**Background**
Schools that train bomb-disposal teams need a robot to drill with. Trainees drive it over rubble, up stairs and into rooms, and use its arm to lift and carry dummy devices. The product is a tracked robot with an arm and a gripper, built to order by a small robot workshop and repaired by the schools' own technicians. It is a premium training aid: cost matters, but less than surviving clumsy drivers.

**Goals**
- Carry 3 kg at the arm's full reach, which is at least 1.4 m from its shoulder.
- Pick objects off the floor 600 mm ahead of the tracks with the gripper pointing straight down.
- Grip objects up to 130 mm across.
- Drive at 1.3 m/s on the flat and turn on the spot.
- Climb building stairs of 180 mm rise and 280 mm going.
- Run for 1.5 hours at an average of 700 W.
- Give the driver a view ahead and behind.

**Constraints**
- 60 robots a year.
- Pass a doorway 850 mm wide; no longer than 1.3 m with the arm folded.
- At most 140 kg.
- 48 V supply, to suit the schools' chargers; nothing above 60 V.
- IP54: outdoor use in rain and dust.
- Any one wheel that carries or guides a track must survive an upward knock of 1,850 N.
- No cable may hang on the arm where wire or rubble can catch it.
- A stop button on the robot cuts every drive. The arm must then hold its load, not drop it.
- Tracks, battery and arm joints must be replaceable with hand tools.

---

**What the drills ask of it**

Three cases size the robot. On stairs of 180 by 280 mm, a slope of 32.7°, a robot of about 127 kg pulls back with 127 × 9.81 × 0.54 = 673 N. At full reach, 3 kg loads the shoulder with 3 × 9.81 × 1.56 = 46 N m before the arm's own weight. And one wheel may take 1,850 N, about three times what one side weighs.

**A narrow hull between two tracks**

The tracks are 150 mm wide and run at a gauge of 534 mm. The hull between them is 330 mm wide, and the robot is 759 mm over its chain guards.

The track touches the ground from sprocket to lower idler, 741 mm. Stair edges lie 333 mm apart, so it always spans two. Its front run rises at 43° to an idler whose axle is 235 mm up, so the edge of a 180 mm step meets the track below that axle, where it still slopes up and forward.

The hull is welded from sheet: 4 mm sides, which carry the running gear, a 2 mm floor and 1.5 mm end panels. A bolted frame with covers would need a seal along every edge.

**Driving a sprocket that can move**

Each drive motor gives 2.5 N m at 3,000 rpm. Through 20:1 that is 2.5 × 20 × 0.9 = 45 N m at 150 rpm. Nine teeth of 68 mm then give 1.53 m/s. At the track's cords, 97.4 mm from the axle, each side pulls 462 N, so 924 N against the 673 N of the stairs. A turn on the spot at a friction of 0.7 needs 0.7 × 1,246 × 0.741 / 4 / 0.534 = 303 N a side.

Two motors end to end across the hull don't fit its 322 mm inside width. They lie lengthwise on right-angle gearboxes.

A sprocket straight on the gearbox would pass every knock into it. Instead the sprocket rides on a sprung arm that swings about the gearbox's axis, so the distance between the two chain wheels stays the same. The arm turns on a fixed sleeve, which takes the track's pull off the gearbox. An 08B chain links two 28-tooth wheels; at rated torque it pulls 45 / 0.0567 = 794 N. An idler sprocket in a slot takes up its wear.

**Wheels that give way**

Fixed road wheels would pass the whole knock to the hull. Three swing arms a side carry them on coil-over shocks of 73 N/mm with 25 mm of stroke. A rubber stop takes the last 7 mm, and at the end of the stroke a wheel bears an estimated 2,000 N.

The upper idlers sit on a slide. Its spring is caged at 51 × 19 = 970 N, so it stays put at rated pull in reverse and yields when rubble jams the track. Run right back, the slide frees enough track to change it with all wheels on.

**An arm that folds into 1.3 m**

A single link of 1.4 m is longer than the whole robot may be. Two links of 660 mm, set side by side, fold past each other. With the hand they reach 1,589 mm with the gripper shut. Parked with the upper link at 27°, the elbow sets the robot's length at 1,181 mm.

The tubes are 6061, 55 mm across with a 2 mm wall. The joints' peak of 229 N m gives about 57 MPa across a tube's slit end.

**One joint, used three times**

With the arm's own weight, the shoulder holds an estimated 105 to 112 N m. Yaw, shoulder and elbow share the insides of one module. A 1.05 N m motor, less 0.025 for the lip seals, and a 160:1 strain wave gear give the shoulder 1.025 × 160 × 0.75 = 123 N m. A planetary of that ratio needs three stages and leaves little room for a cable through its middle. A cased strain wave gear of this size is 107 mm across; built round the bare gear set, the barrel is 88 mm.

The wrist is a smaller module rated 14 N m, against an estimated 8. Power and data leads run through 13 mm ways in every joint and inside the tubes, so none hangs outside.

A spring-applied brake of 0.9 N m holds 0.9 × 160 = 144 N m at the output. That is above the load and below the gear's 229 N m peak, so a falling arm should slip to rest without breaking the gear.

**A gripper that locks itself**

The fingers hang on parallelograms, so their pads stay parallel from 0 to 150 mm. A lead screw draws a double-sided rack, which turns one pinion for each finger. The motor's 1.1 N m gives 1.1 × 53.4 × 0.35 = 20.6 N m for both, or about 90 N at each pad. Two pads then hold 3 kg at a friction of 0.17. The screw's lead angle is 3.8°, so the grip stays shut without power. The motor lies behind the wrist and partly balances the fingers.

**Sixty a year**

This volume doesn't pay for moulds or dies. Plates are laser-cut and bent; shafts, posts and joint barrels are turned; brackets, swing arms and the gripper's body are milled. The nylon wheels are turned, with tread and bearing seat in one chucking. The two cable covers on the arm are printed from nylon powder. Strain wave gears, motors, brakes, shocks, tracks, chain and all electronics but the control board are bought.

**Power, stop and sealing**

The pack holds 48 × 30 = 1,440 Wh; the run needs 700 × 1.5 = 1,050. The stop button breaks the contactor's coil circuit, so all drives lose power whatever the controller does. O-rings, lip seals and gaskets close the hull and joints, and a gasket the gripper's lid. A camera with two lamps looks out at each end of the deck.

**Building and opening it**

The hull is welded and coated first. Each side's running gear is built on the bench and bolted on, followed by drives, drive arms, tracks and electronics. The arm goes on from the yaw joint outward, with the leads threaded through before the caps of shoulder, elbow and wrist close.

Four M10 screws hold the deck with the arm on it. Tightened to 25 N m, each clamps with about 12 kN; with the arm out sideways, its 229 N m pulls on a bolt with 229 / 0.264 / 2 = 434 N. A joint comes off its tube once a clamp is loosened.

**Check against the brief**

Every check still open below holds up the release, as do the first and fourth weak spots.

- 3 kg at full reach: not shown. Speeding up in half a second adds about 10 N m, which brings the shoulder to 122 of its 123. That is too close for an estimate: the arm must be weighed and the joint's torque measured, and a stronger motor fitted if they fall short. The gear's ratings must be confirmed before ordering.
- Reach 1.4 m: met, 1,589 mm shut and 1,572 open.
- Floor pick-up at 600 mm: met, 693 mm with the fingers open, or 673 with the idlers fully forward on a worn track.
- Grip 130 mm: met, 150.
- 1.3 m/s: met with the arm folded, 1.53. Turning on the spot: met on paper.
- Stairs: pull and length suffice; balance is to be tested.
- 1.5 hours: met, with 73% of the pack.
- View ahead and behind: met.
- Doorway and length: met, 759 mm of 850 and 1,181 mm of 1,300.
- 140 kg: an estimated 127, to be weighed. That is over my own budget of 111, so where 16 kg can come off must be worked out.
- 48 V: met by the pack. That nothing passes 60 V isn't shown: its full-charge voltage and the brake chopper's limit must be settled, and the bus measured in a stop at speed.
- IP54: to be tested, once seals are added at the gripper's four pinion journals, which run in plain bushes.
- 1,850 N knock: to be tested. An upper idler hit from below is the worst case, at an estimated 210 MPa against a yield of 240.
- No hanging cables: met.
- Stop: the brakes hold the static load; slipping to rest is to be tested.
- Hand tools: met. A track needs its side plate taken off and its slide run back, the battery four deck screws and four strap nuts undone, a joint its clamps and screws.
- Cost: not costed.

Four weak spots remain. The second and third break no need of the brief, but the buyer has yet to be asked about them. The first and fourth are hazards and stay open. With the loaded arm level, the shoulder's peak is reached at about 2 g, so rough ground is driven with the arm folded. A trainee will forget that and the arm may come down, so the controller must read the joints' encoders and hold the tracks to a crawl until the arm is folded; that limit isn't in the model yet. How slow, and whether that is enough when the tracks tip over an edge, is to be found by test over rubble, and carrying will take longer. There is no separate hatch: even a fuse means lifting deck and arm. The gripper can't roll about its own length. A long pipe must be gripped within about 10 mm of its balance point. Gripped further off, it can turn and fall on someone, so a 300 mm long sign on each side of the forearm tells everyone, as the manual must, to keep further from the gripper than its load is long. That only warns: pads that stop a pipe from turning must be worked out, or the buyer asked to limit the length of loads.

design.py (build123d, millimetres) builds the pieces and their assembly, and ends with product, the parts list, where each made piece names the folder of its shop programs. Its other words: bodies: what moves as one, the first standing still; joins: how the copies of a body hold; joints: a tree, each at 0 in the pose drawn; stops: copies that meet at the end of a range; loops: pins that close a linkage; couples: gears, screws, belts and cables; rolls: how it runs on the floor; springs: their two ends; cables: drawn only; order: each copy with the way it comes from, and how far; show: about six seconds of the product at work; along: threaded on before the wire is fixed; bends: pressed aside as the other moves; yearly: how many are made in a year; spec: the ratings, loads, sizes and flows of such a product; drives: what moves each axis; tools: tool points with their payload. Part 1 of 5:

FILE: design.py
"""Tracked bomb-disposal robot: welded hull, two sprung rubber tracks, four-axis arm with a parallel gripper.

+x is the front (the end with two idlers). Points in a side view are (x, z); sizes named _Y run outward from the middle.
"""

from functools import cache
from math import acos, asin, atan2, cos, degrees, dist, hypot, pi, radians, sin, tan

from build123d import *


def toward(point, length, angle):
    """The point that lies so far from another, at that angle."""
    return point[0] + length * cos(radians(angle)), point[1] + length * sin(radians(angle))


def heading(a, b):
    return degrees(atan2(b[1] - a[1], b[0] - a[0]))


def ring(d, count, start=0):
    return [toward((0, 0), d / 2, start + 360 * k / count) for k in range(count)]


def both(*points):
    """Each point and its mirror image across the x axis."""
    return [(x, side * y) for x, y in points for side in (-1, 1)]


# ---------------------------------------------------------------- threads (ISO 261) and their holes
PITCH = {2.5: 0.45, 3: 0.5, 4: 0.7, 5: 0.8, 6: 1, 8: 1.25, 10: 1.5, 12: 1.75}
CORE = {2.5: 2.05, 3: 2.5, 4: 3.3, 5: 4.2, 6: 5, 8: 6.8, 10: 8.5, 12: 10.2}
CLEAR = {2.5: 2.9, 3: 3.4, 4: 4.5, 5: 5.5, 6: 6.6, 8: 9, 10: 11, 12: 12.5}
SINK = 2.24  # head of an ISO 10642 screw, in thread diameters
AXLE_THREAD, POST_THREAD, STANDOFF_THREADS, SHAFT_THREAD = (12, 20), (12, 24), ((10, 20), (12, 20)), (8, 20)  # size and length
PIVOT_THREAD, CAP_THREAD, LID_THREAD, MOUNT_THREAD, PIN_THREAD = (6, 14), (2.5, 7), (3, 8), (3, 6), (4, 9)
SEAL_CORD, SEAL_GROOVE, SLEEVE_SEAL, POST_SEAL = 2, (2.7, 1.55), 96, 24  # O-rings against the hull: cord, groove, bores
PLAY, SEAT_FIT = 0.2, 0.01  # end play of what turns between two faces; bearing seats on shafts are k6
FOAM_T = 3  # as cut; it is squeezed to 2
EDGE_BREAK = 0.3  # the open edges of plates that are too long to tumble are chamfered so far
# Every screw without a lock nut goes in with medium thread locker, which also seals the threads that run through.
# Deck rails, arm plate, the joints' flanges, the tubes' sockets and the gripper's covers are bedded on liquid gasket.

# ---------------------------------------------------------------- hull
HULL_Y, SIDE_T, SKIN_T, PANEL_T = 165, 4, 2, 1.5  # the gauges
INNER_Y = HULL_Y - SIDE_T
FLOOR_Z, HULL_TOP = 110, 395
HULL = [(-268, HULL_TOP), (-408, 333), (-408, 224), (-320, FLOOR_Z), (400, FLOOR_Z), (441, 145), (441, 279), (297, HULL_TOP)]
REAR_SEAM, FRONT_SEAM = toward(HULL[3], 60, heading(HULL[3], HULL[2])), toward(HULL[4], 27, heading(HULL[4], HULL[5]))
REAR_PANEL, FLOOR_PANEL, FRONT_PANEL = [*HULL[:3], REAR_SEAM], [REAR_SEAM, *HULL[3:5], FRONT_SEAM], [FRONT_SEAM, *HULL[5:]]
REAR_SLOPE, FRONT_SLOPE = heading(HULL[0], HULL[1]), heading(HULL[7], HULL[6])
METER_AT, SWITCH_AT, CHARGE_AT = (68, 95), (64, 5), (28, 87)  # down the rear slope, and y
REAR_AERIALS = [(28, -78), (26, -100)]
STOP_AT, GLAND_AT, FRONT_AERIAL = (66, 60), (53, -63), (22, -116)  # down the front slope, and y
AERIAL_FOLDS = (29, -2, 180)  # the way that each aerial points
METER_CUT, SWITCH_CUT, STOP_HOLE = (26, 45), (22, 28), 22.5  # stop button to IEC 60947-5-1
DECK_X = (HULL[0][0], HULL[7][0])
FRAME_T, FRAME_RIM, HATCH_R = 4, 26, 40
BEARER_T, BEARER_W, BEARER_PLAY, CROSS_W = 10, 24, 3, 28  # under the deck, inside the hatch
GASKET_T, GASKET_W, DECK_T, DECK_LIP = 2, 9, 3, 16
DECK_Z = HULL_TOP + GASKET_T + DECK_T
DECK_BOLTS = both((-242, 132), (271, 132))  # M10, tightened to 25 N m
DECK_DOWELS, DECK_DOWEL = DECK_BOLTS[:2], (10.6, 13, 8)  # hollow dowels round the rear bolts: bore, outside, length
DECK_SLOT = 14  # the second dowel stands in a slot across the deck
HANDLE_AT, HANDLE_SPAN, HANDLE_H = both((17, 147)), 128, 22
HANDLE_HOLES = [(x + end * HANDLE_SPAN / 2, y) for x, y in HANDLE_AT for end in (-1, 1)]
CAMERA, CAMERAS = (34, 100, 44), [(-262, 180), (293, 0)]  # depth, width, height; x of its face and the way it looks
CAMERA_FEET, LAMPS, LENS_Z = both((-29, 35)), both((0, 35)), 26
HOOD_T, HOOD_PEAK, HOOD_SCREWS = 1.5, 16, [(-24, 14), (-12, 32)]
RAIL, RAIL_X = (20, 10), (-160, 228)  # their width
PLATE_X, PLATE_Y, PLATE_T, CAP_LEAD_IN = (-163, 250), 108, 8, 0.5
PLATE_Z = DECK_Z + RAIL[1] + PLATE_T
PLATE_BOLTS = both((-148, 65), (212, 65))
SPARE_HOLES = both((-148, 92), (32, 92), (212, 92), (212, 38))  # M6, for other payloads; screws blank them
PEDESTAL_X, PEDESTAL_Y, PEDESTAL_H, PEDESTAL_WALL, PEDESTAL_BRIM, PEDESTAL_R = (-84, 136), 66, 54, 4, 12, 6
PEDESTAL_SCREWS = [*both(*[(-79 + 70 * k, PEDESTAL_Y + 6) for k in range(4)]), (PEDESTAL_X[0] - 6, 0), (PEDESTAL_X[1] + 6, 0)]
PEDESTAL_OPENING, PEDESTAL_LEAD_IN, PEDESTAL_SEAL = 88.4, 0.8, -0.5  # the middle of its O-ring lies so far from the wall's outer face, minus being inward
GROMMET_AT, GROMMET_D, GROMMET_LIP, HUB_AT = (100, -35), 16, 2, (100, 18)

# ---------------------------------------------------------------- inside the hull
BATTERY, BATTERY_X, BATTERY_GRIP, MAT_T = (176, 220, 164), 174, (130, 38), 2  # a grip's span and height
BATTERY_PLUG, BATTERY_PLUG_AT = (16, 48, 18), (-44, 26)
CRADLE_H, CRADLE_W, CRADLE_LIP, CRADLE_PLAY = 20, 34, 16, 1  # so far the floor can be dented before it meets the pack
STRAP_W, STRAP_T, STUD_Y = 24, 2, 122
STUDS = both(((CRADLE_W + SKIN_T) / 2, STUD_Y))
LEDGE_X, LEDGE_W, LEDGE_RIB, LEDGE_EAR, LEDGE_Z = (-226, 74), 48, 16, 28, 306
BOBBINS, BOBBIN_H = both((-212, 122), (60, 122)), 15
TRAY_X, TRAY_Y, TRAY_T, TRAY_R = (-232, 78), 132, 4, 22
TRAY_Z = LEDGE_Z + SIDE_T + BOBBIN_H + TRAY_T
UNITS = {"Track driver": (100, 70, 32), "Contactor": (40, 40, 44), "Fuse holder": (44, 22, 24), "Bus block": (44, 40, 20),
         "Converter": (46, 50, 22), "Radio": (56, 50, 20), "Arm hub": (44, 50, 24)}  # length, width, height
# Each unit's sockets: on an end (-x or +x) at y, on a side (-y or +y) at x, or on top at x and y.
PORTS = {"Track driver": {"motor": ("-x", 18), "encoder": ("-x", -18), "right": ("+y", 5), "left": ("-y", 5), "bus": ("top", 42, 29)},
         "Contactor": {"in": ("+x", 0), "out": ("-x", 0), "coil": ("top", 0, 0)},
         "Fuse holder": {"in": ("+x", 0), "out": ("-x", 0), "switch": ("top", 0, 0)},
         "Bus block": {"plus": ("+x", 0), "minus": ("+y", 10), "right": ("-x", -10), "left": ("-x", 10), "arm": ("top", 0, -10), "converter": ("top", 10, 10)},
         "Converter": {"plus": ("top", -14, -20), "minus": ("top", 0, -20), "out": ("top", 14, -20), "meter": ("top", -14, 20)},
         "Radio": {"serial": ("top", 0, -18), **{k: ("top", 20 * k - 20, 0) for k in range(3)}, "rear": ("top", -10, 16), "front": ("top", 10, 16)},
         "Arm hub": {"supply": ("-y", 5), "bus": ("-y", -5), "arm": ("-x", 14)}}
PORT, PORT_Z = (8, 4), 14  # a socket's width and depth, and the height of those on ends and sides
EAR, EAR_T = 5, 4  # from a unit's end to its screw; what that screw clamps
ON_TRAY = [("Track driver", (-160, -75)), ("Track driver", (-160, 75)), ("Bus block", (-100, 0)), ("Contactor", (-26, 0)),
           ("Fuse holder", (40, 0)), ("Converter", (-48, 80)), ("Radio", (32, 80))]
BOARD, BOARD_AT, BOARD_T, BOARD_LIFT = (100, 70), (2, -76), 1.6, 8
BOARD_HOLES = both((-45, 30), (45, 30))
TRAY_WINDOW, TRAY_WINDOWS = (76, 52, 10), [(-176, 0), BOARD_AT]
BOARD_PLUGS = {"supply": (-30, 28), "coil": (-14, 28), "stop": (2, 28), "radio": (22, 28),
               "left drive": (-32, -28), "right drive": (-16, -28), "arm": (0, -28), "rear lamps": (16, -28), "front lamps": (32, -28)}

# ---------------------------------------------------------------- tracks and running gear
TRACK_Y, TRACK_W, TRACK_LINKS = 267, 150, 36
CARCASS, CORD, TREAD_H = 11, 7.4, 10  # the cords lie CORD from the inner face
LUG_H, LUG_Y = 20, (14, 33)
RUN_Z = CARCASS + TREAD_H
CROWN_R = 3500  # the slack of the top run
IDLER_D, ROLLER_D, ROAD_D, SPROCKET_D = 156, 84, 84, 180
IDLER_W, ROAD_W = 40, 24
UPPER_IDLER, LOWER_IDLER, ROLLER = (431, 235), (283, RUN_Z + IDLER_D / 2), (-152, 325)
IDLER_DISH, IDLER_HOLES, ROLLER_DISH = (52, 136, 12), 6, (46, 70, 5)  # a dish: inside, outside, depth
IDLER_BACK_DISH = (52, 112, 12)  # it leaves the lugs a face to run on
WHEEL_BEARING, WHEEL_FIT = (15, 35, 15.9), 0.09  # ISO 15 size 3202
GRIP_RING, GRIP_PRESS = (37, 10), 0.3  # a tolerance ring in the seat keeps its grip when the nylon is warm and damp
IDLER_SEAT, ROAD_SEAT = [width / 2 + 8 for width in (IDLER_W, ROAD_W)]  # depth of its shoulder: it lies under the middle of the tread
TRACK_FRAME_T, AXLE_D, AXLE_HOLE = 10, 16, 16.5
FRAME_Y = TRACK_Y - TRACK_FRAME_T / 2
SLEEVE_OUTSIDE, SLEEVE_FOOT, SLEEVE_L = 21, (32, 4), TRACK_W / 2 - IDLER_SEAT - TRACK_FRAME_T / 2
PIVOTS = [(-85 + 127 * k, 165) for k in range(3)]  # the middle one
POSTS = [*PIVOTS, (-60, 288), (295, 198)]  # the last two
POST_FOOT, POST_D, POST_JOURNAL, BUSH_T, BAR_HOLE = (40, 8), 30, 25, 1.5, 6
SWING_Y, SWING_T, SWING_BACK = 237, 13, 70
SWING_DROP = PIVOTS[0][1] - RUN_Z - ROAD_D / 2
SWING_L, SWING_ANGLE = hypot(SWING_BACK, SWING_DROP), heading((0, 0), (-SWING_BACK, -SWING_DROP))
SWING_EYE, SWING_LEAN = 90, 88  # where its shock bears, and how that stands
SWING_BOSS = FRAME_Y - PLAY - BUSH_T - SWING_Y
ROAD_BOSS = TRACK_Y + ROAD_W / 2 - ROAD_SEAT - SWING_Y
SHOCK_L, SHOCK_STROKE, EYE_W, CYLINDER_END = 160, 25, 16, 100
SPRING_Z, SPRING_D, SPRING_WIRE, SPRING_TURNS = (58, 136), 34, 5.5, 6.5  # 73 N/mm
BUMP_STOP = (8, 16, 18)  # on the rod; it meets the cylinder at 830 N on a road wheel and takes the last 7 mm
SHOCK_SAG = 1.5  # each shock bears 150 N when the robot stands, with 160 N in the track
SHOCK_SET = SHOCK_L - SHOCK_SAG
SPACERS, SPACER_D, SPACER_BORE, EYE_BORE, EYE_PLAY = (22, 28), 28, 10.5, 15, 0.5  # an eye swings on a spacer that its bolt clamps, or on a post
EYE_SEAT, SHOCK_POST_L = EYE_W + EYE_PLAY, FRAME_Y - SWING_Y + SPACERS[1]
SHOCK_FEET = [toward(p, SWING_EYE, SWING_ANGLE) for p in PIVOTS]
SHOCK_HEADS = [toward(p, SHOCK_SET, SWING_LEAN) for p in SHOCK_FEET]
# The upper idlers ride on a slide. Two nuts on a rod set it: 45 back to fit the track, up to 20 forward as that wears.
SLIDE, SLIDE_R, SLIDE_PLAY, SLIDE_FOOT, PUSH_BOSS = (24, 24), 6, 0.2, (52, 5), (44, 26)
SLIDE_GAP = 0.3  # from each sleeve's foot to the frame: the plate's thickness may be 0.4 off
SLIDE_ROOM, RECOIL = (-45, 20), 17  # in its window; and what it yields from wherever it is set
RECOIL_WIRE, RECOIL_D, RECOIL_COILS, RECOIL_FREE, RECOIL_SET = 5.5, 28, 16, 152, 133  # 51 N/mm, caged at 970 N, which is 560 N in the track
PLUNGER_D, PLUNGER_TAIL, SPRING_WASHER, SPRING_SEAT = 16.4, 13.3, (10.5, 25, 4), 108  # so far behind the axle, a spanner reaches its nut
TENSION_ROD, ROD_TIP, TENSION_BLOCK, TENSION_SCREWS = 300, 9, (25, 44, 30), both((-7, 14), (7, 14))
PLUNGER_L, ROD_LIFT = RECOIL_SET + TENSION_BLOCK[0], TENSION_BLOCK[2] / 2
TENSION_AT = (UPPER_IDLER[0] - SPRING_SEAT - RECOIL_SET - TENSION_BLOCK[0] / 2, UPPER_IDLER[1])
TRACK_FRAME, FRAME_NOSE_R = [(-186, 352), (-176, 270), (-112, 146), (216, 146), (264, 66), (308, 72), (478, 206), (478, 268)], 36
FRAME_WINDOWS = [[(-100, 244), (-70, 188), (16, 172), (-32, 236), (-70, 264)], [(30, 250), (58, 188), (144, 172), (94, 236), (88, 292), (10, 302)],
                 [(202, 186), (250, 186), (276, 222), (350, 218), (350, 256), (202, 280)]]
FRAME_HOLE = (38, [(-108, 296)])
SKIRT_Y, SKIRT_T = 344, 3
SKIRT = [(-94, 323), (-99, 293), (-119, 272), (-190, 212), (-205, 152), (-255, 103), (-259, 66), (-247, 66), (-230, 100), (-137, 99), (-109, 58),
         (-86, 52), (-58, 98), (127, 97), (156, 55), (180, 58), (215, 125), (354, 160), (354, 270)]
SKIRT_SLOTS, SKIRT_SLOT_W, SKIRT_SLANT = [((-38 + 35 * k, 133), 102 - 3 * k) for k in range(4)], 9, 62
SKIRT_HOLE, SKIRT_POSTS = (91, 247), [PIVOTS[0], PIVOTS[2]]

# ---------------------------------------------------------------- track drive
CHAIN_PITCH, CHAIN_TEETH, CHAIN_SPAN, CHAIN_SLACK, CHAIN_Y = 12.7, 28, 16, 0.4, 358  # ISO 606 08B
CHAIN_R = CHAIN_PITCH / 2 / sin(pi / CHAIN_TEETH)
DRIVE, ARM_L = (-274, 196), CHAIN_SPAN * CHAIN_PITCH - CHAIN_SLACK
ARM_ANGLE = 180 + degrees(asin((DRIVE[1] - RUN_Z - SPROCKET_D / 2) / ARM_L))
AXLE = toward(DRIVE, ARM_L, ARM_ANGLE)
ARM_T, INNER_ARM_Y, OUTER_ARM_Y, INNER_ARM_R, OUTER_ARM_R = 8, 198.5, 335, 55, 72
SPROCKET_ANGLE = ARM_ANGLE + 90 - 2 * 360 / CHAIN_TEETH  # a notch takes the lug under the axle
REAR_FOOT, REAR_LEAN = (-419, 77), 76  # its upper bolt stands clear of the track
REAR_HEAD = toward(REAR_FOOT, SHOCK_SET, REAR_LEAN)
GUARD_Y, GUARD_T, GUARD_R, GUARD_POSTS = 373, 3, 68, [(68, 0), *both((98, 26))]
TIE_BARS, TIE_D, ARM_HOLE = both((80, 38)), 14, (8, 46)  # that hole's diameter, and how far it lies behind the axle
CHEEK_WINDOW = [(112, -42), (158, -42), (158, 20), (112, 20)]  # in the outer cheek, behind the guard
JOCKEY_TEETH, JOCKEY_PIN, CHAIN_BOW, JOCKEY_SLOT = 11, 10, 8, (40, 62)  # an idler sprocket bows the lower run at that pin
JOCKEY_R = CHAIN_PITCH / 2 / sin(pi / JOCKEY_TEETH)
JOCKEY_AT = (JOCKEY_PIN * ARM_L / CHAIN_SPAN, CHAIN_R + CHAIN_BOW - JOCKEY_R)
JOCKEY_BEARING, JOCKEY_COLLAR, JOCKEY_SHOULDER, JOCKEY_BORE, JOCKEY_WASHER = (12, 28, 8), 22, 16, 8.5, (8.4, 21, 4)  # ISO 15 size 6001
JOCKEY_LIFT, TOOTH_W = CHAIN_Y - JOCKEY_BEARING[2] / 2 - OUTER_ARM_Y - ARM_T, 7.2
SHAFT_BEARING = (25, 47, 12)  # ISO 15 size 6005
SHAFT_D, KEY_W, KEY_H, KEY_SEAT, KEYWAY = 25, 8, 7, 4, 15.8  # key to DIN 6885
GEAR_BOLTS, GEAR_SPIGOT, GEAR_Y = ring(85, 4, 45), 70, 105  # output flange of a size 50 right-angle gearbox
SLEEVE_D, SLEEVE_BORE, SLEEVE_FLANGE, SLEEVE_END, DRIVE_SHAFT_D = 55, 42, (105, 10), 350, 28
PIVOT_D, PIVOT_SPIGOT, PIVOT_BORE, PIVOT_FLANGE, PIVOT_BOLTS = 94, 66, 60, 2, ring(82, 4, 45)
PIVOT_DOWELS, DOWEL_6, PRESS = ring(82, 2), (6, 16), 0.02  # they clock the cheeks to each other
DOWEL_SLIP, DOWEL_SLOT = DOWEL_6[0] + 0.03, 7.5  # a dowel is pressed into one piece and slips into the other; a cheek's second hole is a slot
HOUSING_SPIGOT, HOUSING_LIP, HOUSING_BOLTS = 56, 3, ring(68, 4, 45)
CHEEK_BORES = [((0, 0), PIVOT_SPIGOT + 0.2), ((ARM_L, 0), HOUSING_SPIGOT + 0.2)]
INBOARD_Y, OUTBOARD_Y = 172, OUTER_ARM_Y + ARM_T - HOUSING_LIP - SHAFT_BEARING[2]  # where the bearings begin
WHEEL_Y, SHAFT_END = OUTBOARD_Y + SHAFT_BEARING[2], 362.5
SPROCKET_TEETH, DISC_T, DISC_BORE, DISC_BOLTS = 9, 10, 50, ring(72, 6, 30)
DISC_HOLES, HUB_D = (20, ring(120, SPROCKET_TEETH, 180 / SPROCKET_TEETH)), 90
GUIDE_W, GUIDE_HOLES = 25, (25, ring(124, 10))  # between the lugs, with 2 mm to each row
HUB_Y = TRACK_Y - LUG_Y[0] - DISC_T
SHORT_KEY, LONG_KEY, END_WASHER = 18, 45, (31, 8)
OPEN_SEAT = SHORT_KEY + KEY_W  # the short key has square ends, and its seat runs out
WHEEL_KEY_Y, GEAR_KEY_Y, HUB_KEY_Y = SHAFT_END - SHORT_KEY / 2, 128, 271

# ---------------------------------------------------------------- arm
YAW_X, YAW_Z, SHOULDER_Z, LINK = -19, 508, 563, 660
SHOULDER_ANGLE, FOREARM_ANGLE, HAND_ANGLE = 27.3, 172, 174
OUTPUT_Y, FOREARM_Y, HAND_Y = 3, -24, 27
SHOULDER = (YAW_X, SHOULDER_Z)
ELBOW = toward(SHOULDER, LINK, SHOULDER_ANGLE)
WRIST = toward(ELBOW, LINK, FOREARM_ANGLE)
TUBE_D, TUBE_WALL, SOCKET_D, SOCKET_FLOOR, SOCKET_COLLAR, SOCKET_SPIGOT, SOCKET_BORE = 55, 2, 58, 9, 10, 44, 44
SOCKET_SCREWS = both((-7, 14), (7, 14))  # along the joint's axis, and across
SOCKET_DOWELS, SADDLE_DEPTH = [(-9, 0), (2, 0)], 6.5  # two dowels take the joint's torque from barrel to saddle
SPOT_D = 5.5  # under the saddle, each screw's hole starts on a spot face
# Each spigot's O-ring sits on a thinner nose, 1 mm clear of the tube's edge and slit, and seals in a ring that is bonded in beyond the slit.
SMALL_CORD, SMALL_GROOVE, SPIGOT_SEAL, SPIGOT_NOSE = 1.5, (2, 1.2), 50.5, (48.1, 54)  # measured from the tube's end
SEAL_RING, SEAL_RING_AT, SEAL_LEAD_IN = (48.4, 50.9, 10), 45, (2.2, 20)  # bore, outside, length; its lead-in's length and angle
CLAMP_D, CLAMP_BORE, CLAMP_W, CLAMP_EAR, CLAMP_AT = 60, 55.1, 24, (37, 20), 14  # an ear's reach and width
CLAMP_SCREWS = both((32.5, 6))  # from the tube's axis, and along it
SLIT_W, SLIT_L, KEY_PIN, KEY_PIN_AT = 3, 37, (2.5, 6), 33  # a pin in the spigot clocks the tube by its slit
SIGN_L, SIGN_T, SIGN_EDGE = 300, 0.3, 5  # a label on each side of the forearm; its edges lie so far from the tube's middle plane


class Module:
    """One size of joint. z runs inward from the output face; all behind the reducer is measured from its depth."""

    def __init__(self, d, band, depth, pilot, cup, cam_end, plate_seal, stator, stack, rotor, brake, room, flange,
                 case_face, case_screw, case_screws, cap_circle, output_screw, output_holes, dowel):
        self.d, self.band, self.depth, self.pilot, self.cup, self.cam_end, self.plate_seal = d, band, depth, pilot, cup, cam_end, plate_seal
        self.stator, self.rotor, self.brake, self.room, self.flange, self.dowel = stator, rotor, brake, room, flange, dowel
        self.case_face, self.case_screw, self.case_screws, self.output_screw, self.output_holes = case_face, case_screw, case_screws, output_screw, output_holes
        self.cap_screws, self.case_dowels = ring(cap_circle, 3, 60), ring(2 * hypot(*case_screws[0]), 2)
        self.stack_z, self.brake_screws, self.lead_hole = (STACK_END - stack, STACK_END), ring(brake - 6, 3, 60), toward((0, 0), brake / 2 + 1.6, 120)


# Sizes inside the joints. The wrist's flange is the robot's own: it takes this gripper only.
STACK_END, END_TURNS, COIL_GAP = 19.5, 2.5, 1  # the stack seats on a shoulder, and the coils' ends have that gap all round
LARGE = Module(d=88, band=36, depth=46, pilot=85, cup=62, cam_end=-1, plate_seal=66, stator=68, stack=14, rotor=41, brake=58, room=76, flange=62,
               case_face=48, case_screw=4, case_screws=ring(75, 16, 11.25), cap_circle=81,
               output_screw=8, output_holes=[p for p in ring(42, 8) if abs(p[1]) > 1], dowel=(24, 0))
SMALL = Module(d=70, band=14, depth=25, pilot=56, cup=48, cam_end=-4.5, plate_seal=50, stator=52, stack=12, rotor=35, brake=44, room=58, flange=52,
               case_face=14 + PLAY, case_screw=2.5, case_screws=ring(63, 6, 30), cap_circle=63,
               output_screw=5, output_holes=ring(31.5, 4, 45), dowel=(15.75, 0))
# A cased size 25 gear is 107 across, so the large joints are built round its bare component set: a circular spline of 85 x 10 and a cup 34 long.
# Sixteen screws clamp output bearing, band, circular spline and bearing plate to the housing.
SPLINE_PILOT, CUP_BOSS, CUP_WALL, CUP_SCREWS, GEAR_BORE = (67, 3), (40, 3), 0.8, ring(30, 8, 22.5), 20
OUTER_RING_Z, INNER_RING_T, ROLLERS, OUTPUT_THREAD, CUP_THREAD = (1, 18.5), 12, (66, 4, 10), 11, 9
BAND_START, GREASE_PLUGS, GREASE_PLUG_Z = 7, 8, 30
OUTPUT_PILOT, DOWEL_D, DOWEL_H = (22, 2.5), 4, 4
RECESS, DOWEL_HOLE = (OUTPUT_PILOT[0] + 0.05, OUTPUT_PILOT[1] + 0.5), (DOWEL_D + 0.1, DOWEL_H + 1)
PLUG, PLUG_IN, WAY_D, WIRE_D, WIRE_PITCH = (8, 6, 8), 5, 13, 1.9, 2.3  # a plug, 10 mm across its corners, passes every cable way
ROTOR_BEARING, TUBE_BEARING = (25, 32, 4), (15, 21, 4)  # ISO 15 sizes 6705 and 6702
# Lip seals round the rotor and in its bore, and an O-ring in the bearing plate, keep the gear's grease from motor, brake and driver.
ROTOR_SEAL, TUBE_SEAL, PLATE_NOSE, PLATE_CORD, PLATE_GROOVE = (24, 32, 4), (15, 21, 3), 35, 1, (1.5, 0.75)
CAM_Z, PLATE_FLANGE, FRONT_BEARING_Z, WEB_Z = (-10, -4.5), 2, 1, (STACK_END + END_TURNS + COIL_GAP, 29)
BRAKE_Z, RING_Z, DRIVER_Z, HOUSING_END, CAP_T = 41, (39, 41), 42, 51.5, 2.5
TUBE_Z, TUBE_SEAL_Z, SOCKET_Z, WAY_Z = -18, RING_Z[0] - TUBE_BEARING[2] - TUBE_SEAL[2], 17, 32
# A nested wave washer holds the rotor on its front bearing against the wave generator's thrust, which reverses when the load drives.
WASHER_T, WASHER_FREE = 1.1, 2.7  # its height as fitted, and free
ROTOR_BORE, ROTOR_SEAT, BEARING_SHOULDER = 17, 27, 29
CAM_SEAT, BRAKE_SEAT = (22, 10.3), (ROTOR_BEARING[0], 11.7)  # diameter, and the height of the flat
BASE_FLANGE, BASE_BOLTS = (116, 5), ring(102, 6, 30)
BRACKET_T, UPRIGHT_T, UPRIGHT_W, COVER_WALL, COVER_SCREW = 10, 11, 70, 2, 15
SHOULDER_COVER, SHOULDER_SEAT = [(35, 0), (35, 6), (25, 13), (23.5, 29), (0, 29)], 24  # half width, and height off the bracket
ELBOW_BELL, ELBOW_DOME, ELBOW_SEAT = 40, 31, 39
LUG_X, LUG_W = (39, 53), 38
CABLE_SEAL = (WAY_D + 1.2, 7)  # a split rubber bung, squeezed by a tenth, shuts each cable way under the covers
FOREARM_LIFT = OUTPUT_Y - FOREARM_Y
WRIST_Y = FOREARM_Y + SMALL.depth + SOCKET_Z
TUBE_L = LINK - LARGE.d - 2 * SOCKET_COLLAR

# ---------------------------------------------------------------- gripper: x forward from the wrist's axis, z away from the wrist
HAND_W, HAND_WALL, LID_GASKET = 40, 3, (1, 0.8)  # the gasket as cut, and squeezed
HAND_MID = HAND_W / 2
HAND = [(-148, 24), (40, 24), (60, 50), (79, 50), (114, 41)]
MOTOR_ROOM, GEAR_ROOM = (-79, -23, 21), (73, 107, 37.5)  # from, to, half width
HAND_ROOMS = [(-140, -89, 21), MOTOR_ROOM, (-15, 26, 21), (-140, 34, 17), (20, 66, 15), (58, 86, 30), GEAR_ROOM]
LID_SCREWS = both((-144, 15), (-84, 20), (-19, 20), (31, 20), (53, 31), (88, 42.5), (110.5, 30))
LID_DOWELS, LID_DOWEL = both((63, 36)), (3, 10)
INNER_PIVOT, OUTER_PIVOT, FINGER_LINK, OPEN_ANGLE = (92, 22), (70, 42), 112, 33
LINK_T, LINK_GAP, PIN_D, LINK_SPACERS = 3, 0.3, 6, (36, 92)
JOURNAL_D, JOURNAL_FLATS, SQUARE_HOLE, JOURNAL_BUSH, LINK_WASHER = 10, 7, 7.04, (12, 18, 1), (4.3, 12, 1)  # the bush's outside and flange
FINGER_W, FINGER_WEB, FINGER_L, PAD_T, PAD_Y = 28, 10, 66, 2, 8
PAD_L, PAD_SCREWS, PAD_SINK = 54, both((-17, 9), (13, 9)), 4.5
SHUT_ANGLE = degrees(asin((PAD_Y - INNER_PIVOT[1]) / FINGER_LINK))
# A lead screw draws a rack with teeth on both sides, which turns a pinion for each finger. Open, the rack stands against the nose's wall.
MODULE, PINION_TEETH, TOOTH_FACE, BACKLASH = 1.5, 17, 18, 0.06
PINION_R, TOOTH_PITCH = MODULE * PINION_TEETH / 2, pi * MODULE
RACK_X, RACK_Y, RACK_GAPS, RACK_BORE, RACK_GUIDE = (72, GEAR_ROOM[1]), INNER_PIVOT[1] - PINION_R, 6, 10.2, (10, 24)
SCREW_D, SCREW_LEAD, SCREW_X, SCREW_COLLAR = 8, 1.5, (18, 84), (10.4, 3)  # Tr 8 x 1.5 to ISO 2904
NUT_FLANGE, NUT_L, NUT_SCREWS, NUT_THREAD = (22, 3.5), 15, ring(16, 4, 45), (3, 7.5)
THRUST_BEARING, THRUST_X, THRUST_W, THRUST_HOLE = (8, 22, 11), (38, 54), 42, 18  # ISO 15 size 30/8, which takes thrust both ways
RETAINER_W, RETAINER_T, RETAINER_SCREWS = 29, 3, ring(30, 4, 45)
RETAINER_X = THRUST_X[0] - PLAY  # the bearing stands proud of its block, so that the retainer clamps its outer ring
SCREW_SEAT = RETAINER_X + THRUST_BEARING[2]
NOSE_PLATE, NOSE_SCREWS = (30, 46, 4), both((0, 17))
SIDE_COVER, TOP_COVER, COVER_T, SERVICE_HOLE = (48, 46, 8), (36, 26, 3), 3, 8  # length, width, corner; each shuts a hole for grease or a probe
MOUNT_X, MOUNT_SCREW_Z, MOTOR_L, MOTOR_PILOT, MOTOR_SCREWS = (-38, -30), 24, 72, 14, ring(26, 4, 45)
COUPLING_X, COUPLING_D, COUPLING_BORE, SHAFT_FLAT, SET_SCREWS = (-29, 32), 14, 6, 2.5, (-25, -19, 22, 28)
HAND_DRIVER, HAND_DRIVER_X, HAND_DRIVER_SCREWS = (18, 37, 9), -128, both((0, 5))
HAND_LEAD_Y, HAND_LEAD_Z = -13, (8, 34.7)  # the lead passes under the coupling, then runs back under the lid
HAND_PILOT, HAND_DOWEL, HAND_DOWEL_DEPTH, FLANGE_WAY = 20, (-SMALL.dowel[0], 0), 6, WAY_D + 2


# ================================================================ features that many pieces share
CUT = Mode.SUBTRACT
UP = (Align.CENTER, Align.CENTER, Align.MIN)
FLIP = Rot(180, 0, 0)


def frame(origin, z, x=(1, 0, 0)):
    return Location(Plane(origin, x_dir=x, z_dir=z))


def above(z, points):
    """Places on a face at height z that looks up."""
    return [Pos(x, y, z) for x, y in points]


def below(z, points):
    return [Pos(x, y, z) * FLIP for x, y in points]


def radial(r, z, lateral=0):
    """A place on a round piece's +x side, that looks away from its axis."""
    return frame((r, lateral, z), (1, 0, 0), (0, 0, 1))


def rod(d, z0, z1, at=((0, 0),), mode=Mode.ADD):
    with Locations(*above(z0, at)):
        Cylinder(d / 2, z1 - z0, align=UP, mode=mode)


def block(x, y, z, mode=Mode.ADD):
    """A box between two values on each axis."""
    with Locations((x[0], y[0], z[0])):
        Box(x[1] - x[0], y[1] - y[0], z[1] - z[0], align=Align.MIN, mode=mode)


def about(width, middle=0):
    return middle - width / 2, middle + width / 2


def holes(d, points):
    """Round holes in the sketch that is open."""
    with Locations(*points):
        Circle(d / 2, mode=CUT)


def drill(d, depth, places, proud=0):
    """Flat-bottomed holes into the faces at these places."""
    with Locations(*[at * Pos(0, 0, -depth) for at in places]):
        Cylinder(d / 2, depth + proud, align=UP, mode=CUT)


def pilot_depth(size, depth):
    return round(depth + 3 * PITCH[size], 1)


def tap(size, depth, places, proud=0):
    """Blind threads, with the core hole and the drill's point behind them."""
    r, deep = CORE[size] / 2, pilot_depth(size, depth)
    with BuildSketch(Plane.XZ) as half:
        Polygon((0, proud), (0, -deep - 0.6 * r), (r, -deep), (r, -depth), (size / 2, -depth), (size / 2, proud), align=None)
    hole = revolve(half.sketch, Axis.Z, mode=Mode.PRIVATE)
    with Locations(*places):
        add(hole, mode=CUT)


def countersink(size, depth, places):
    with Locations(*places):
        CounterSinkHole(CLEAR[size] / 2, SINK * size / 2, depth, 90)


def section(outside, inside=(), edge=0.5):
    """Half section of a round piece, from its steps (diameter, from, to). Corners that stand out get a lead-in chamfer."""
    def within(steps, r, z):
        return any(r < d / 2 and z0 < z < z1 for d, z0, z1 in steps)

    def stands_out(v):
        around = [(v.X + a, v.Y + b) for a in (-0.01, 0.01) for b in (-0.01, 0.01)]
        legs = [e.length for e in half.edges() if any((v.center() - w.center()).length < 1e-6 for w in e.vertices())]
        return v.X > 0.01 and min(legs) >= 2.4 * edge and sum(within(outside, *p) and not within(inside, *p) for p in around) == 1

    with BuildSketch(Plane.XZ) as half:
        for steps, mode in ((outside, Mode.ADD), (inside, CUT)):
            for d, z0, z1 in steps:
                with Locations((0, z0)):
                    Rectangle(d / 2, z1 - z0, align=Align.MIN, mode=mode)
        if edge and (corners := [v for v in half.vertices() if stands_out(v)]):
            chamfer(corners, edge)
    return half.sketch


def turn(outside, inside=(), edge=0.5, mode=Mode.ADD):
    revolve(section(outside, inside, edge), Axis.Z, mode=mode)


def groove(inner, outer, z0, z1):
    turn([(outer, z0, z1)], [(inner, z0, z1)], 0, CUT)


def seal_groove(bore, z):
    """For an O-ring in a face that looks down."""
    groove(bore, bore + 2 * SEAL_GROOVE[0], z, z + SEAL_GROOVE[1])


def keyseat(middle, length):
    """A DIN 6885 key seat on the +x side of a shaft."""
    with BuildSketch(Plane.YZ.offset(SHAFT_D / 2 - KEY_SEAT)) as slot:
        with Locations((0, middle)):
            SlotOverall(length, KEY_W, rotation=90)
    extrude(slot.sketch, KEY_H, mode=CUT)


def corner_turns(points):
    """Degrees by which a path turns left at each of its corners."""
    return [(heading(b, c) - heading(a, b) + 180) % 360 - 180 for a, b, c in zip(points, points[1:], points[2:])]


def strip(points, t):
    """Section in XZ of sheet bent at a radius of its thickness t; the points are the corners of its right-hand face."""
    turns = corner_turns(points)
    ways = [heading(a, b) for a, b in zip(points, points[1:])]
    other = [toward(p, t / cos(radians(a / 2)), way + a / 2 + 90) for p, way, a in zip(points, [ways[0], *ways], [0, *turns, 0])]
    with BuildSketch(Plane.XZ) as bent:
        Polygon(*points, *other[::-1], align=None)
        for right, left, angle in zip(points[1:], other[1:], turns):
            for corner, outer in ((right, angle > 0), (left, angle < 0)):
                fillet(bent.vertices().sort_by_distance((*corner, 0))[0], 2 * t if outer else t)
    return bent.sketch


def rounded(corners, radius):
    with BuildSketch() as outline:
        Polygon(*corners, align=None)
        fillet(outline.vertices(), radius)
    return outline.sketch


def belt(*circles):
    """The outline round circles (centre, radius), given anticlockwise."""
    pairs = list(zip(circles, [*circles[1:], circles[0]]))
    normals = [heading(a, b) - degrees(acos((r - s) / dist(a, b))) for (a, r), (b, s) in pairs]
    with BuildSketch() as outline:
        with BuildLine():
            for ((a, r), (b, s)), now, later in zip(pairs, normals, [*normals[1:], normals[0]]):
                Line(toward(a, r, now), toward(b, s, now))
                CenterArc(b, s, now, (later - now) % 360)
        make_face()
    return outline.sketch


def on_slope(top, angle, at):
    """A place on a hull slope, so far down from its top edge: z stands out of it and y runs across the hull."""
    x, z = toward(top, at[0], angle)
    way = Vector(cos(radians(angle)), 0, sin(radians(angle)))
    normal = way.cross(Vector(0, 1, 0))
    return frame((x, at[1], z), normal if normal.Z > 0 else -normal, way)


def rear(at):
    return on_slope(HULL[0], REAR_SLOPE, at)


def front(at):
    return on_slope(HULL[7], FRONT_SLOPE, at)


def moved(points, origin, angle=0):
    """Points given about an origin that is turned by an angle."""
    return [toward(origin, hypot(*p), angle + heading((0, 0), p)) for p in points]


def ears(unit, centre=(0, 0)):
    return moved(ring(UNITS[unit][0] + 2 * EAR, 2), centre)


def port(unit, name):
    """The mouth of one of a unit's sockets."""
    (length, width, height), (face, *at) = UNITS[unit], PORTS[unit][name]
    if face == "top":
        return Pos(*at, height)
    way = int(f"{face[0]}1")
    return frame((way * length / 2, *at, PORT_Z), (way, 0, 0), (0, 1, 0)) if face[1] == "x" else frame((*at, way * width / 2, PORT_Z), (0, way, 0))


CAMERA_HOLES = [p for x, angle in CAMERAS for p in moved(CAMERA_FEET, (x, 0), angle)]
CAMERA_LEAD, CAMERA_GROMMET = 27, 7  # behind its face
CAMERA_WAY = (CAMERAS[0][0] + CAMERA_LEAD, 0)
CAMERA_SOCKET, CAMERA_PLUG = radial(0, 9, -43), (9, 14)
CAMERA_CAP, CAMERA_CAP_AT = (13, 5), (-30, 31)  # on a spare socket in its back: diameter and length; y on the robot, and height


# ================================================================ hull and deck
@cache
def make_hull_side():
    with BuildPart() as side:
        with BuildSketch() as plate:
            Polygon(*HULL, align=None)
            fillet([v for v in plate.vertices() if FLOOR_Z + 1 < v.Y < HULL_TOP - 1], 2 * PANEL_T)
            fillet(plate.vertices().group_by(Axis.Y)[0], 2 * SKIN_T)
            holes(GEAR_SPIGOT + 0.3, [DRIVE])
            holes(CLEAR[8], moved(GEAR_BOLTS, DRIVE))
            holes(SPACER_BORE, [REAR_HEAD])
            holes(CLEAR[12], POSTS)
        extrude(amount=SIDE_T)
    return side.part


@cache
def make_rear_panel():
    with BuildPart() as panel:
        extrude(strip(REAR_PANEL, PANEL_T), INNER_Y, both=True)
        for at, size in ((METER_AT, METER_CUT), (SWITCH_AT, SWITCH_CUT)):
            with Locations(rear(at)):
                Box(*size, 3 * PANEL_T, mode=CUT)
        drill(CLEAR[12], 2 * PANEL_T, [rear(CHARGE_AT)], 1)
        drill(8.4, 2 * PANEL_T, [rear(at) for at in REAR_AERIALS], 1)
    return panel.part


@cache
def make_hull_floor():
    with BuildPart() as floor:
        extrude(strip(FLOOR_PANEL, SKIN_T), INNER_Y, both=True)
    return floor.part


@cache
def make_front_panel():
    with BuildPart() as panel:
        extrude(strip(FRONT_PANEL, PANEL_T), INNER_Y, both=True)
        for at, d in ((STOP_AT, STOP_HOLE), (GLAND_AT, CLEAR[12]), (FRONT_AERIAL, 8.4)):
            drill(d, 2 * PANEL_T, [front(at)], 1)
    return panel.part


FRAME_X = (toward(HULL[0], PANEL_T, REAR_SLOPE + 90)[0], toward(HULL[7], PANEL_T, FRONT_SLOPE - 90)[0])


def hatch_outline(inset=0):
    with BuildSketch() as plan:
        with Locations((sum(DECK_X) / 2, 0)):
            RectangleRounded(DECK_X[1] - DECK_X[0] - 2 * (FRAME_RIM + inset), 2 * (INNER_Y - FRAME_RIM - inset), HATCH_R - inset)
    return plan.sketch


@cache
def make_deck_frame():
    """A rim round one hatch; its corners take the deck's bolts and dowels."""
    with BuildPart() as deck_frame:
        with BuildSketch():
            with Locations((sum(FRAME_X) / 2, 0)):
                Rectangle(FRAME_X[1] - FRAME_X[0], 2 * INNER_Y)
            add(hatch_outline(), mode=CUT)
            holes(11, HANDLE_HOLES)
            holes(CLEAR[10], DECK_BOLTS)
            holes(DECK_DOWEL[1], DECK_DOWELS)
        extrude(amount=FRAME_T)
    return deck_frame.part


@cache
def make_deck_bearer():
    """It takes the arm's four bolts and leads their load to the deck's bolts at its corners."""
    rear_bar, front_bar = about(CROSS_W, PLATE_BOLTS[0][0]), about(CROSS_W, PLATE_BOLTS[-1][0])
    with BuildPart() as bearer:
        with BuildSketch():
            add(hatch_outline(BEARER_PLAY))
            for start, end in ((DECK_X[0], rear_bar[0]), (rear_bar[1], front_bar[0]), (front_bar[1], DECK_X[1])):
                with Locations(((start + end) / 2, 0)):
                    RectangleRounded(end - start, 2 * (INNER_Y - FRAME_RIM - BEARER_PLAY - BEARER_W), 10, mode=CUT)
            holes(8, PLATE_BOLTS)
        extrude(amount=BEARER_T)
    return bearer.part


def foam_frame(length, width, rim):
    with BuildSketch() as outline:
        RectangleRounded(length, width, 10)
        RectangleRounded(length - 2 * rim, width - 2 * rim, 3, mode=CUT)
    return outline.sketch


@cache
def make_deck_gasket():
    with BuildPart() as gasket:
        extrude(foam_frame(FRAME_X[1] - FRAME_X[0], 2 * INNER_Y + 2, GASKET_W), FOAM_T)
    return gasket.part


LEDGE_HOLES = [(x, y - INNER_Y + LEDGE_W) for x, y in BOBBINS if y > 0]


@cache
def make_ledge():
    with BuildPart() as ledge:
        block(LEDGE_X, (LEDGE_W - LEDGE_RIB, LEDGE_W), (0, SIDE_T))
        for x, _ in LEDGE_HOLES:
            block(about(LEDGE_EAR, x), (0, LEDGE_W), (0, SIDE_T))
        drill(4, SIDE_T, above(SIDE_T, LEDGE_HOLES))
    return ledge.part


LIP_Y = HULL_Y + 0.5 + DECK_T
DECK = [(LIP_Y, -DECK_LIP), (LIP_Y, 0), (-LIP_Y, 0), (-LIP_Y, -DECK_LIP)]


@cache
def make_deck():
    """Its x runs across the hull, and its y toward the rear."""
    def across(points):
        return above(0, [(y, -x) for x, y in points])

    with BuildPart() as deck:
        extrude(strip(DECK, DECK_T).moved(Pos(0, -DECK_X[1], 0)), DECK_X[1] - DECK_X[0], dir=(0, 1, 0))
        for d, points in ((CLEAR[10], DECK_BOLTS), (DECK_DOWEL[1] + PLAY, DECK_DOWELS[:1]), (CLEAR[8], PLATE_BOLTS), (CLEAR[4], HANDLE_HOLES + CAMERA_HOLES),
                          (GROMMET_D, [GROMMET_AT]), (CAMERA_GROMMET, [CAMERA_WAY])):
            drill(d, DECK_T, across(points))
        with BuildSketch(), Locations(across(DECK_DOWELS[1:])):
            SlotOverall(DECK_SLOT, DECK_DOWEL[1] + PLAY)
        extrude(amount=-DECK_T, mode=CUT)
    return deck.part


RAIL_HOLES = [(x, 0) for x, _ in PLATE_BOLTS[::2]]


@cache
def make_deck_rail():
    with BuildPart() as rail:
        block(RAIL_X, about(RAIL[0]), (0, RAIL[1]))
        drill(CLEAR[8], RAIL[1], above(RAIL[1], RAIL_HOLES))
    return rail.part


@cache
def make_arm_plate():
    with BuildPart() as plate:
        with BuildSketch():
            with Locations((sum(PLATE_X) / 2, 0)):
                RectangleRounded(PLATE_X[1] - PLATE_X[0], 2 * PLATE_Y, 8)
            holes(CLEAR[8], PLATE_BOLTS)
            holes(GROMMET_D, [GROMMET_AT])
            holes(6, moved(BASE_BOLTS, (YAW_X, 0)) + SPARE_HOLES)
            holes(4, PEDESTAL_SCREWS + ears("Arm hub", HUB_AT))
            holes(2.5, moved(LARGE.cap_screws, (YAW_X, 0)))
            holes(LARGE.room, [(YAW_X, 0)])  # the yaw's driver lies in it, over a joint's cap
        extrude(amount=PLATE_T)
        with Locations((YAW_X, 0)):
            Cone(LARGE.room / 2 + CAP_LEAD_IN, LARGE.room / 2, CAP_LEAD_IN, align=UP, mode=CUT)
    return plate.part


def pedestal_outline(grown, radius=None):
    with BuildSketch() as plan:
        with Locations((sum(PEDESTAL_X) / 2, 0)):
            RectangleRounded(PEDESTAL_X[1] - PEDESTAL_X[0] + 2 * grown, 2 * (PEDESTAL_Y + grown), radius or 10 + grown)
    return plan.sketch


@cache
def make_pedestal():
    wall, ceiling, r = PEDESTAL_WALL, PEDESTAL_H - PEDESTAL_WALL, PEDESTAL_OPENING / 2
    inside, outside = map(pedestal_outline, about(SEAL_GROOVE[0], PEDESTAL_SEAL))
    with BuildPart() as pedestal:
        extrude(pedestal_outline(0), PEDESTAL_H)
        fillet(pedestal.edges().group_by(Axis.Z)[-1], PEDESTAL_R)
        extrude(pedestal_outline(PEDESTAL_BRIM, 10), wall)
        extrude(pedestal_outline(-wall, 9), ceiling, mode=CUT)
        extrude(outside - inside, SEAL_GROOVE[1], mode=CUT)
        rod(PEDESTAL_OPENING, 0, PEDESTAL_H, [(YAW_X, 0)], CUT)
        with Locations((YAW_X, 0, ceiling)):
            Cone(r + PEDESTAL_LEAD_IN, r, PEDESTAL_LEAD_IN, align=UP, mode=CUT)
        drill(CLEAR[4], wall, above(wall, PEDESTAL_SCREWS))
    return pedestal.part


HOOD_Y, HOOD_Z = CAMERA[1] / 2 + HOOD_T, CAMERA[2] + HOOD_T
HOOD = [(HOOD_Y, 5), (HOOD_Y, HOOD_Z), (-HOOD_Y, HOOD_Z), (-HOOD_Y, 5)]


@cache
def make_camera_hood():
    """Its y is the way that the camera looks."""
    with BuildPart() as hood:
        extrude(strip(HOOD, HOOD_T).moved(Pos(0, -CAMERA[0], 0)), CAMERA[0] + HOOD_PEAK, dir=(0, 1, 0))
        with BuildSketch(Plane.YZ):
            Polygon((0, 5), (HOOD_PEAK, 5), (HOOD_PEAK, HOOD_Z - 10), align=None)
            with Locations(*HOOD_SCREWS):
                Circle(CLEAR[3] / 2)
        extrude(amount=HOOD_Y, both=True, mode=CUT)
    return hood.part


STRAP_Y, STRAP_Z = BATTERY[1] / 2, MAT_T + BATTERY[2]
STRAP = [(-STUD_Y - 9, 0), (-STRAP_Y, 0), (-STRAP_Y, STRAP_Z), (STRAP_Y, STRAP_Z), (STRAP_Y, 0), (STUD_Y + 9, 0)]
CRADLE = [(0, CRADLE_H + CRADLE_LIP), (0, CRADLE_H), (CRADLE_W, CRADLE_H), (CRADLE_W, 0)]

@cache
def make_battery_strap():
    with BuildPart() as strap:
        extrude(strip(STRAP, STRAP_T), STRAP_W / 2, both=True)
        drill(7, STRAP_T, above(STRAP_T, ring(2 * STUD_Y, 2)))
    return strap.part


@cache
def make_battery_mat():
    with BuildPart() as mat:
        Box(STRAP_W, BATTERY[1] - 14, FOAM_T, align=UP)
    return mat.part


@cache
def make_battery_cradle():
    """A rib from wall to wall that stiffens the floor; its shelf carries one end of the pack, and its lip stops it."""
    with BuildPart() as cradle:
        extrude(strip(CRADLE, SKIN_T), INNER_Y, both=True)
        drill(6, SKIN_T, below(CRADLE_H, STUDS))  # for self-clinching studs
    return cradle.part


TRAY_SCREWS, PILLAR_D = [p for unit, centre in ON_TRAY for p in ears(unit, centre)], 4.2


@cache
def make_tray():
    with BuildPart() as tray:
        with BuildSketch():
            with Locations((sum(TRAY_X) / 2, 0)):
                RectangleRounded(TRAY_X[1] - TRAY_X[0], 2 * TRAY_Y, TRAY_R)
            holes(CLEAR[4], BOBBINS)
            holes(4, TRAY_SCREWS)
            with Locations(*TRAY_WINDOWS):
                RectangleRounded(*TRAY_WINDOW, mode=CUT)
            holes(PILLAR_D, moved(BOARD_HOLES, BOARD_AT))
        extrude(amount=TRAY_T)
    return tray.part


@cache
def make_control_board():
    with BuildPart() as board:
        with BuildSketch():
            Rectangle(*BOARD)
            holes(3.2, BOARD_HOLES)
        extrude(amount=BOARD_T)
    return board.part


# ================================================================ running gear
@cache
def make_track_frame():
    with BuildPart() as track_frame:
        with BuildSketch() as plate:
            Polygon(*TRACK_FRAME, align=None)
            fillet([v for v in plate.vertices() if v.X < UPPER_IDLER[0]], 20)
            fillet(plate.vertices().group_by(Axis.X)[-1], FRAME_NOSE_R)
            for window in FRAME_WINDOWS:
                add(rounded(window, 8), mode=CUT)
            with Locations((UPPER_IDLER[0] + sum(SLIDE_ROOM) / 2, UPPER_IDLER[1])):
                RectangleRounded(SLIDE[0] + SLIDE_ROOM[1] - SLIDE_ROOM[0], SLIDE[1] + 2 * SLIDE_PLAY, SLIDE_R, mode=CUT)
            holes(AXLE_HOLE, [LOWER_IDLER, ROLLER])
            holes(*FRAME_HOLE)
            holes(CLEAR[12], POSTS + SHOCK_HEADS)
            holes(6, moved(TENSION_SCREWS, TENSION_AT))
        extrude(amount=TRACK_FRAME_T)
    return track_frame.part


@cache
def make_side_plate():
    with BuildPart() as skirt:
        with BuildSketch() as plate:
            Polygon(*SKIRT, align=None)
            holes(IDLER_D + 14, [LOWER_IDLER, UPPER_IDLER])
            holes(2 * OUTER_ARM_R + 16, [DRIVE])
            fillet(plate.vertices(), 4)
            for foot, length in SKIRT_SLOTS:
                with Locations(toward(foot, length / 2, SKIRT_SLANT)):
                    SlotOverall(length, SKIRT_SLOT_W, rotation=SKIRT_SLANT, mode=CUT)
            holes(CLEAR[10], SKIRT_POSTS)
            holes(6, [SKIRT_HOLE])
        extrude(amount=SKIRT_T)
    return skirt.part


POST_SHOULDER, POST_END = SWING_Y - BUSH_T - PLAY - HULL_Y, FRAME_Y - HULL_Y
POST_TIP, POST_BAR = POST_END + TRACK_FRAME_T + 17, radial(POST_D / 2, 45)


@cache
def make_post():
    with BuildPart() as post:
        turn([(POST_FOOT[0], 0, POST_FOOT[1]), (POST_D, 0, POST_SHOULDER), (POST_JOURNAL - 0.05, POST_SHOULDER, POST_END), (12, POST_END, POST_TIP)])
        groove(9.5, 12, POST_END, POST_END + 4.15)  # thread relief
        tap(*POST_THREAD, below(0, [(0, 0)]))
        seal_groove(POST_SEAL, 0)
        drill(BAR_HOLE, POST_D, [POST_BAR])  # a tommy bar holds it while its nut is tightened
    return post.part


STANDOFF_D, STANDOFF_L = 22, SKIRT_Y - FRAME_Y - TRACK_FRAME_T
STANDOFF_BAR = radial(STANDOFF_D / 2, STANDOFF_L / 2)


@cache
def make_standoff():
    with BuildPart() as standoff:
        turn([(STANDOFF_D, 0, STANDOFF_L)])
        tap(*STANDOFF_THREADS[1], below(0, [(0, 0)]))
        tap(*STANDOFF_THREADS[0], above(STANDOFF_L, [(0, 0)]))
        drill(BAR_HOLE, STANDOFF_D, [STANDOFF_BAR])
    return standoff.part


@cache
def make_swing_arm():
    with BuildPart() as arm:
        extrude(belt(((0, 0), 21), ((SWING_L, 0), 16)), SWING_T)
        rod(42, 0, SWING_BOSS)
        rod(21, 0, ROAD_BOSS, [(SWING_L, 0)])
        for d, x in ((POST_JOURNAL + 2 * BUSH_T, 0), (WHEEL_BEARING[0], SWING_L), (10, SWING_EYE)):
            rod(d, 0, SWING_BOSS, [(x, 0)], CUT)
    return arm.part


@cache
def make_wheel_pin():
    d, end = WHEEL_BEARING[0], ROAD_BOSS + WHEEL_BEARING[2] - 0.9
    with BuildPart() as pin:
        turn([(22, -4, 0), (d + 0.03, 0, ROAD_BOSS - 1), (d - 0.01, ROAD_BOSS - 1, end), (AXLE_THREAD[0], end, end + AXLE_THREAD[1])])
        groove(9.5, 12, end, end + 3)
    return pin.part


AXLE_HALF = TRACK_FRAME_T / 2 + SLEEVE_L + WHEEL_BEARING[2] - 0.9


@cache
def make_wheel_axle():
    with BuildPart() as axle:
        turn([(AXLE_D + 0.04, *about(TRACK_FRAME_T + 2 * SLEEVE_L - 1)), (WHEEL_BEARING[0] - 0.01, -AXLE_HALF, AXLE_HALF), (AXLE_THREAD[0], *about(2 * (AXLE_HALF + AXLE_THREAD[1])))])
        for start in (-AXLE_HALF - 3, AXLE_HALF):
            groove(9.5, 12, start, start + 3)
    return axle.part


@cache
def make_axle_sleeve():
    with BuildPart() as sleeve:
        turn([(SLEEVE_FOOT[0], 0, SLEEVE_FOOT[1]), (SLEEVE_OUTSIDE, 0, SLEEVE_L)], [(AXLE_HOLE, 0, SLEEVE_L)], 0.3)
    return sleeve.part


@cache
def make_slide_block():
    with BuildPart() as slider:
        with BuildSketch():
            RectangleRounded(*SLIDE, SLIDE_R)
            holes(AXLE_D, [(0, 0)])
        extrude(amount=TRACK_FRAME_T)
    return slider.part


@cache
def make_slide_sleeve():
    """Its boss clamps the slide block; its foot glides on the frame, greased."""
    with BuildPart() as sleeve:
        turn([(SLIDE_FOOT[0], SLIDE_GAP, SLIDE_FOOT[1]), (SLIDE[1] - 1, 0, SLIDE_GAP), (SLEEVE_OUTSIDE, 0, SLEEVE_L)], [(AXLE_HOLE, 0, SLEEVE_L)], 0.3)
    return sleeve.part


PUSH_THREAD = radial(PUSH_BOSS[0] / 2, ROD_LIFT)


@cache
def make_push_sleeve():
    """The slide's outer sleeve, with a boss that the tension rod is screwed into."""
    with BuildPart() as sleeve:
        add(make_slide_sleeve())
        turn([(PUSH_BOSS[0], SLIDE_GAP, PUSH_BOSS[1])], [(AXLE_HOLE + 1, 0, PUSH_BOSS[1])], 0.3)
        drill(10, PUSH_BOSS[0] / 2, [PUSH_THREAD])
    return sleeve.part


@cache
def make_plunger():
    """A tube on the tension rod, between its two nuts: its length cages the spring, and its step ends the recoil."""
    with BuildPart() as plunger:
        turn([(PLUNGER_D, 0, RECOIL_SET - RECOIL), (PLUNGER_TAIL, 0, PLUNGER_L)], edge=0.2)
        rod(SPACER_BORE, 0, PLUNGER_L, mode=CUT)
    return plunger.part


@cache
def make_recoil_spring():
    with BuildPart() as spring:
        turn([(RECOIL_D, 0, RECOIL_SET)], [(RECOIL_D - 2 * RECOIL_WIRE, 0, RECOIL_SET)], 0)
    return spring.part


def wheel_blank(d, width, seat):
    """A wheel with its face at z = 0, a bearing seat, and the grooves of its tolerance ring and DIN 472 circlip."""
    turn([(d, -width, 0)], [(WHEEL_BEARING[1] - WHEEL_FIT, -seat, 0), (30, -width, 0)], 1)
    groove(30, 37, WHEEL_BEARING[2] - seat, WHEEL_BEARING[2] - seat + 1.6)
    groove(30, GRIP_RING[0], *about(GRIP_RING[1] + PLAY, WHEEL_BEARING[2] / 2 - seat))


def idler_holes():
    with BuildSketch() as pattern:
        with PolarLocations(0, IDLER_HOLES, 30):
            add(belt(((37, 0), 6.5), ((52, 0), 11.5)))
    return pattern.sketch


@cache
def make_idler():
    with BuildPart() as idler:
        wheel_blank(IDLER_D, IDLER_W, IDLER_SEAT)
        groove(*IDLER_DISH[:2], -IDLER_DISH[2], 0)
        groove(*IDLER_BACK_DISH[:2], -IDLER_W, IDLER_BACK_DISH[2] - IDLER_W)
        extrude(idler_holes(), -IDLER_W, mode=CUT)
    return idler.part


@cache
def make_roller():
    with BuildPart() as roller:
        wheel_blank(ROLLER_D, IDLER_W, IDLER_SEAT)
        groove(*ROLLER_DISH[:2], -ROLLER_DISH[2], 0)
    return roller.part


@cache
def make_road_wheel():
    with BuildPart() as wheel:
        wheel_blank(ROAD_D, ROAD_W, ROAD_SEAT)
    return wheel.part


TENSION_GUIDE = frame((-TENSION_BLOCK[0] / 2, 0, ROD_LIFT), (-1, 0, 0), (0, 1, 0))


@cache
def make_tension_block():
    length, width, height = TENSION_BLOCK
    with BuildPart() as tension:
        Box(length, width, height, align=UP)
        drill(CLEAR[6], height, above(height, TENSION_SCREWS))
        drill(PLUNGER_TAIL + PLAY, length, [TENSION_GUIDE])
    return tension.part


@cache
def make_shock_spacer(length):
    with BuildPart() as spacer:
        turn([(SPACER_D, 0, length - EYE_SEAT), (EYE_BORE - 0.06, 0, length)], [(SPACER_BORE, 0, length)], 0.3)
    return spacer.part


SHOCK_POST_TIP = SHOCK_POST_L + 16


@cache
def make_shock_post():
    """It carries a road shock's upper eye; its wide foot and M12 bolt stay shut up to 190 N m."""
    with BuildPart() as post:
        turn([(POST_FOOT[0], 0, POST_FOOT[1]), (SPACER_D, 0, SHOCK_POST_L - EYE_SEAT), (EYE_BORE - 0.06, 0, SHOCK_POST_L), (10, 0, SHOCK_POST_TIP)])
        groove(7.8, 10, SHOCK_POST_L, SHOCK_POST_L + 3)  # thread relief
        tap(*POST_THREAD, below(0, [(0, 0)]))
    return post.part


# ================================================================ track drive
PIVOT_Y = (INNER_ARM_Y - PIVOT_FLANGE - PLAY, OUTER_ARM_Y + ARM_T + PIVOT_FLANGE + PLAY)  # between shoulder and circlip
PIVOT_THREADS = below(INNER_ARM_Y + ARM_T, PIVOT_BOLTS) + above(OUTER_ARM_Y, PIVOT_BOLTS)
PIVOT_PINS, PIN_DEPTH = below(INNER_ARM_Y + ARM_T, PIVOT_DOWELS) + above(OUTER_ARM_Y, PIVOT_DOWELS), DOWEL_6[1] - ARM_T + 2
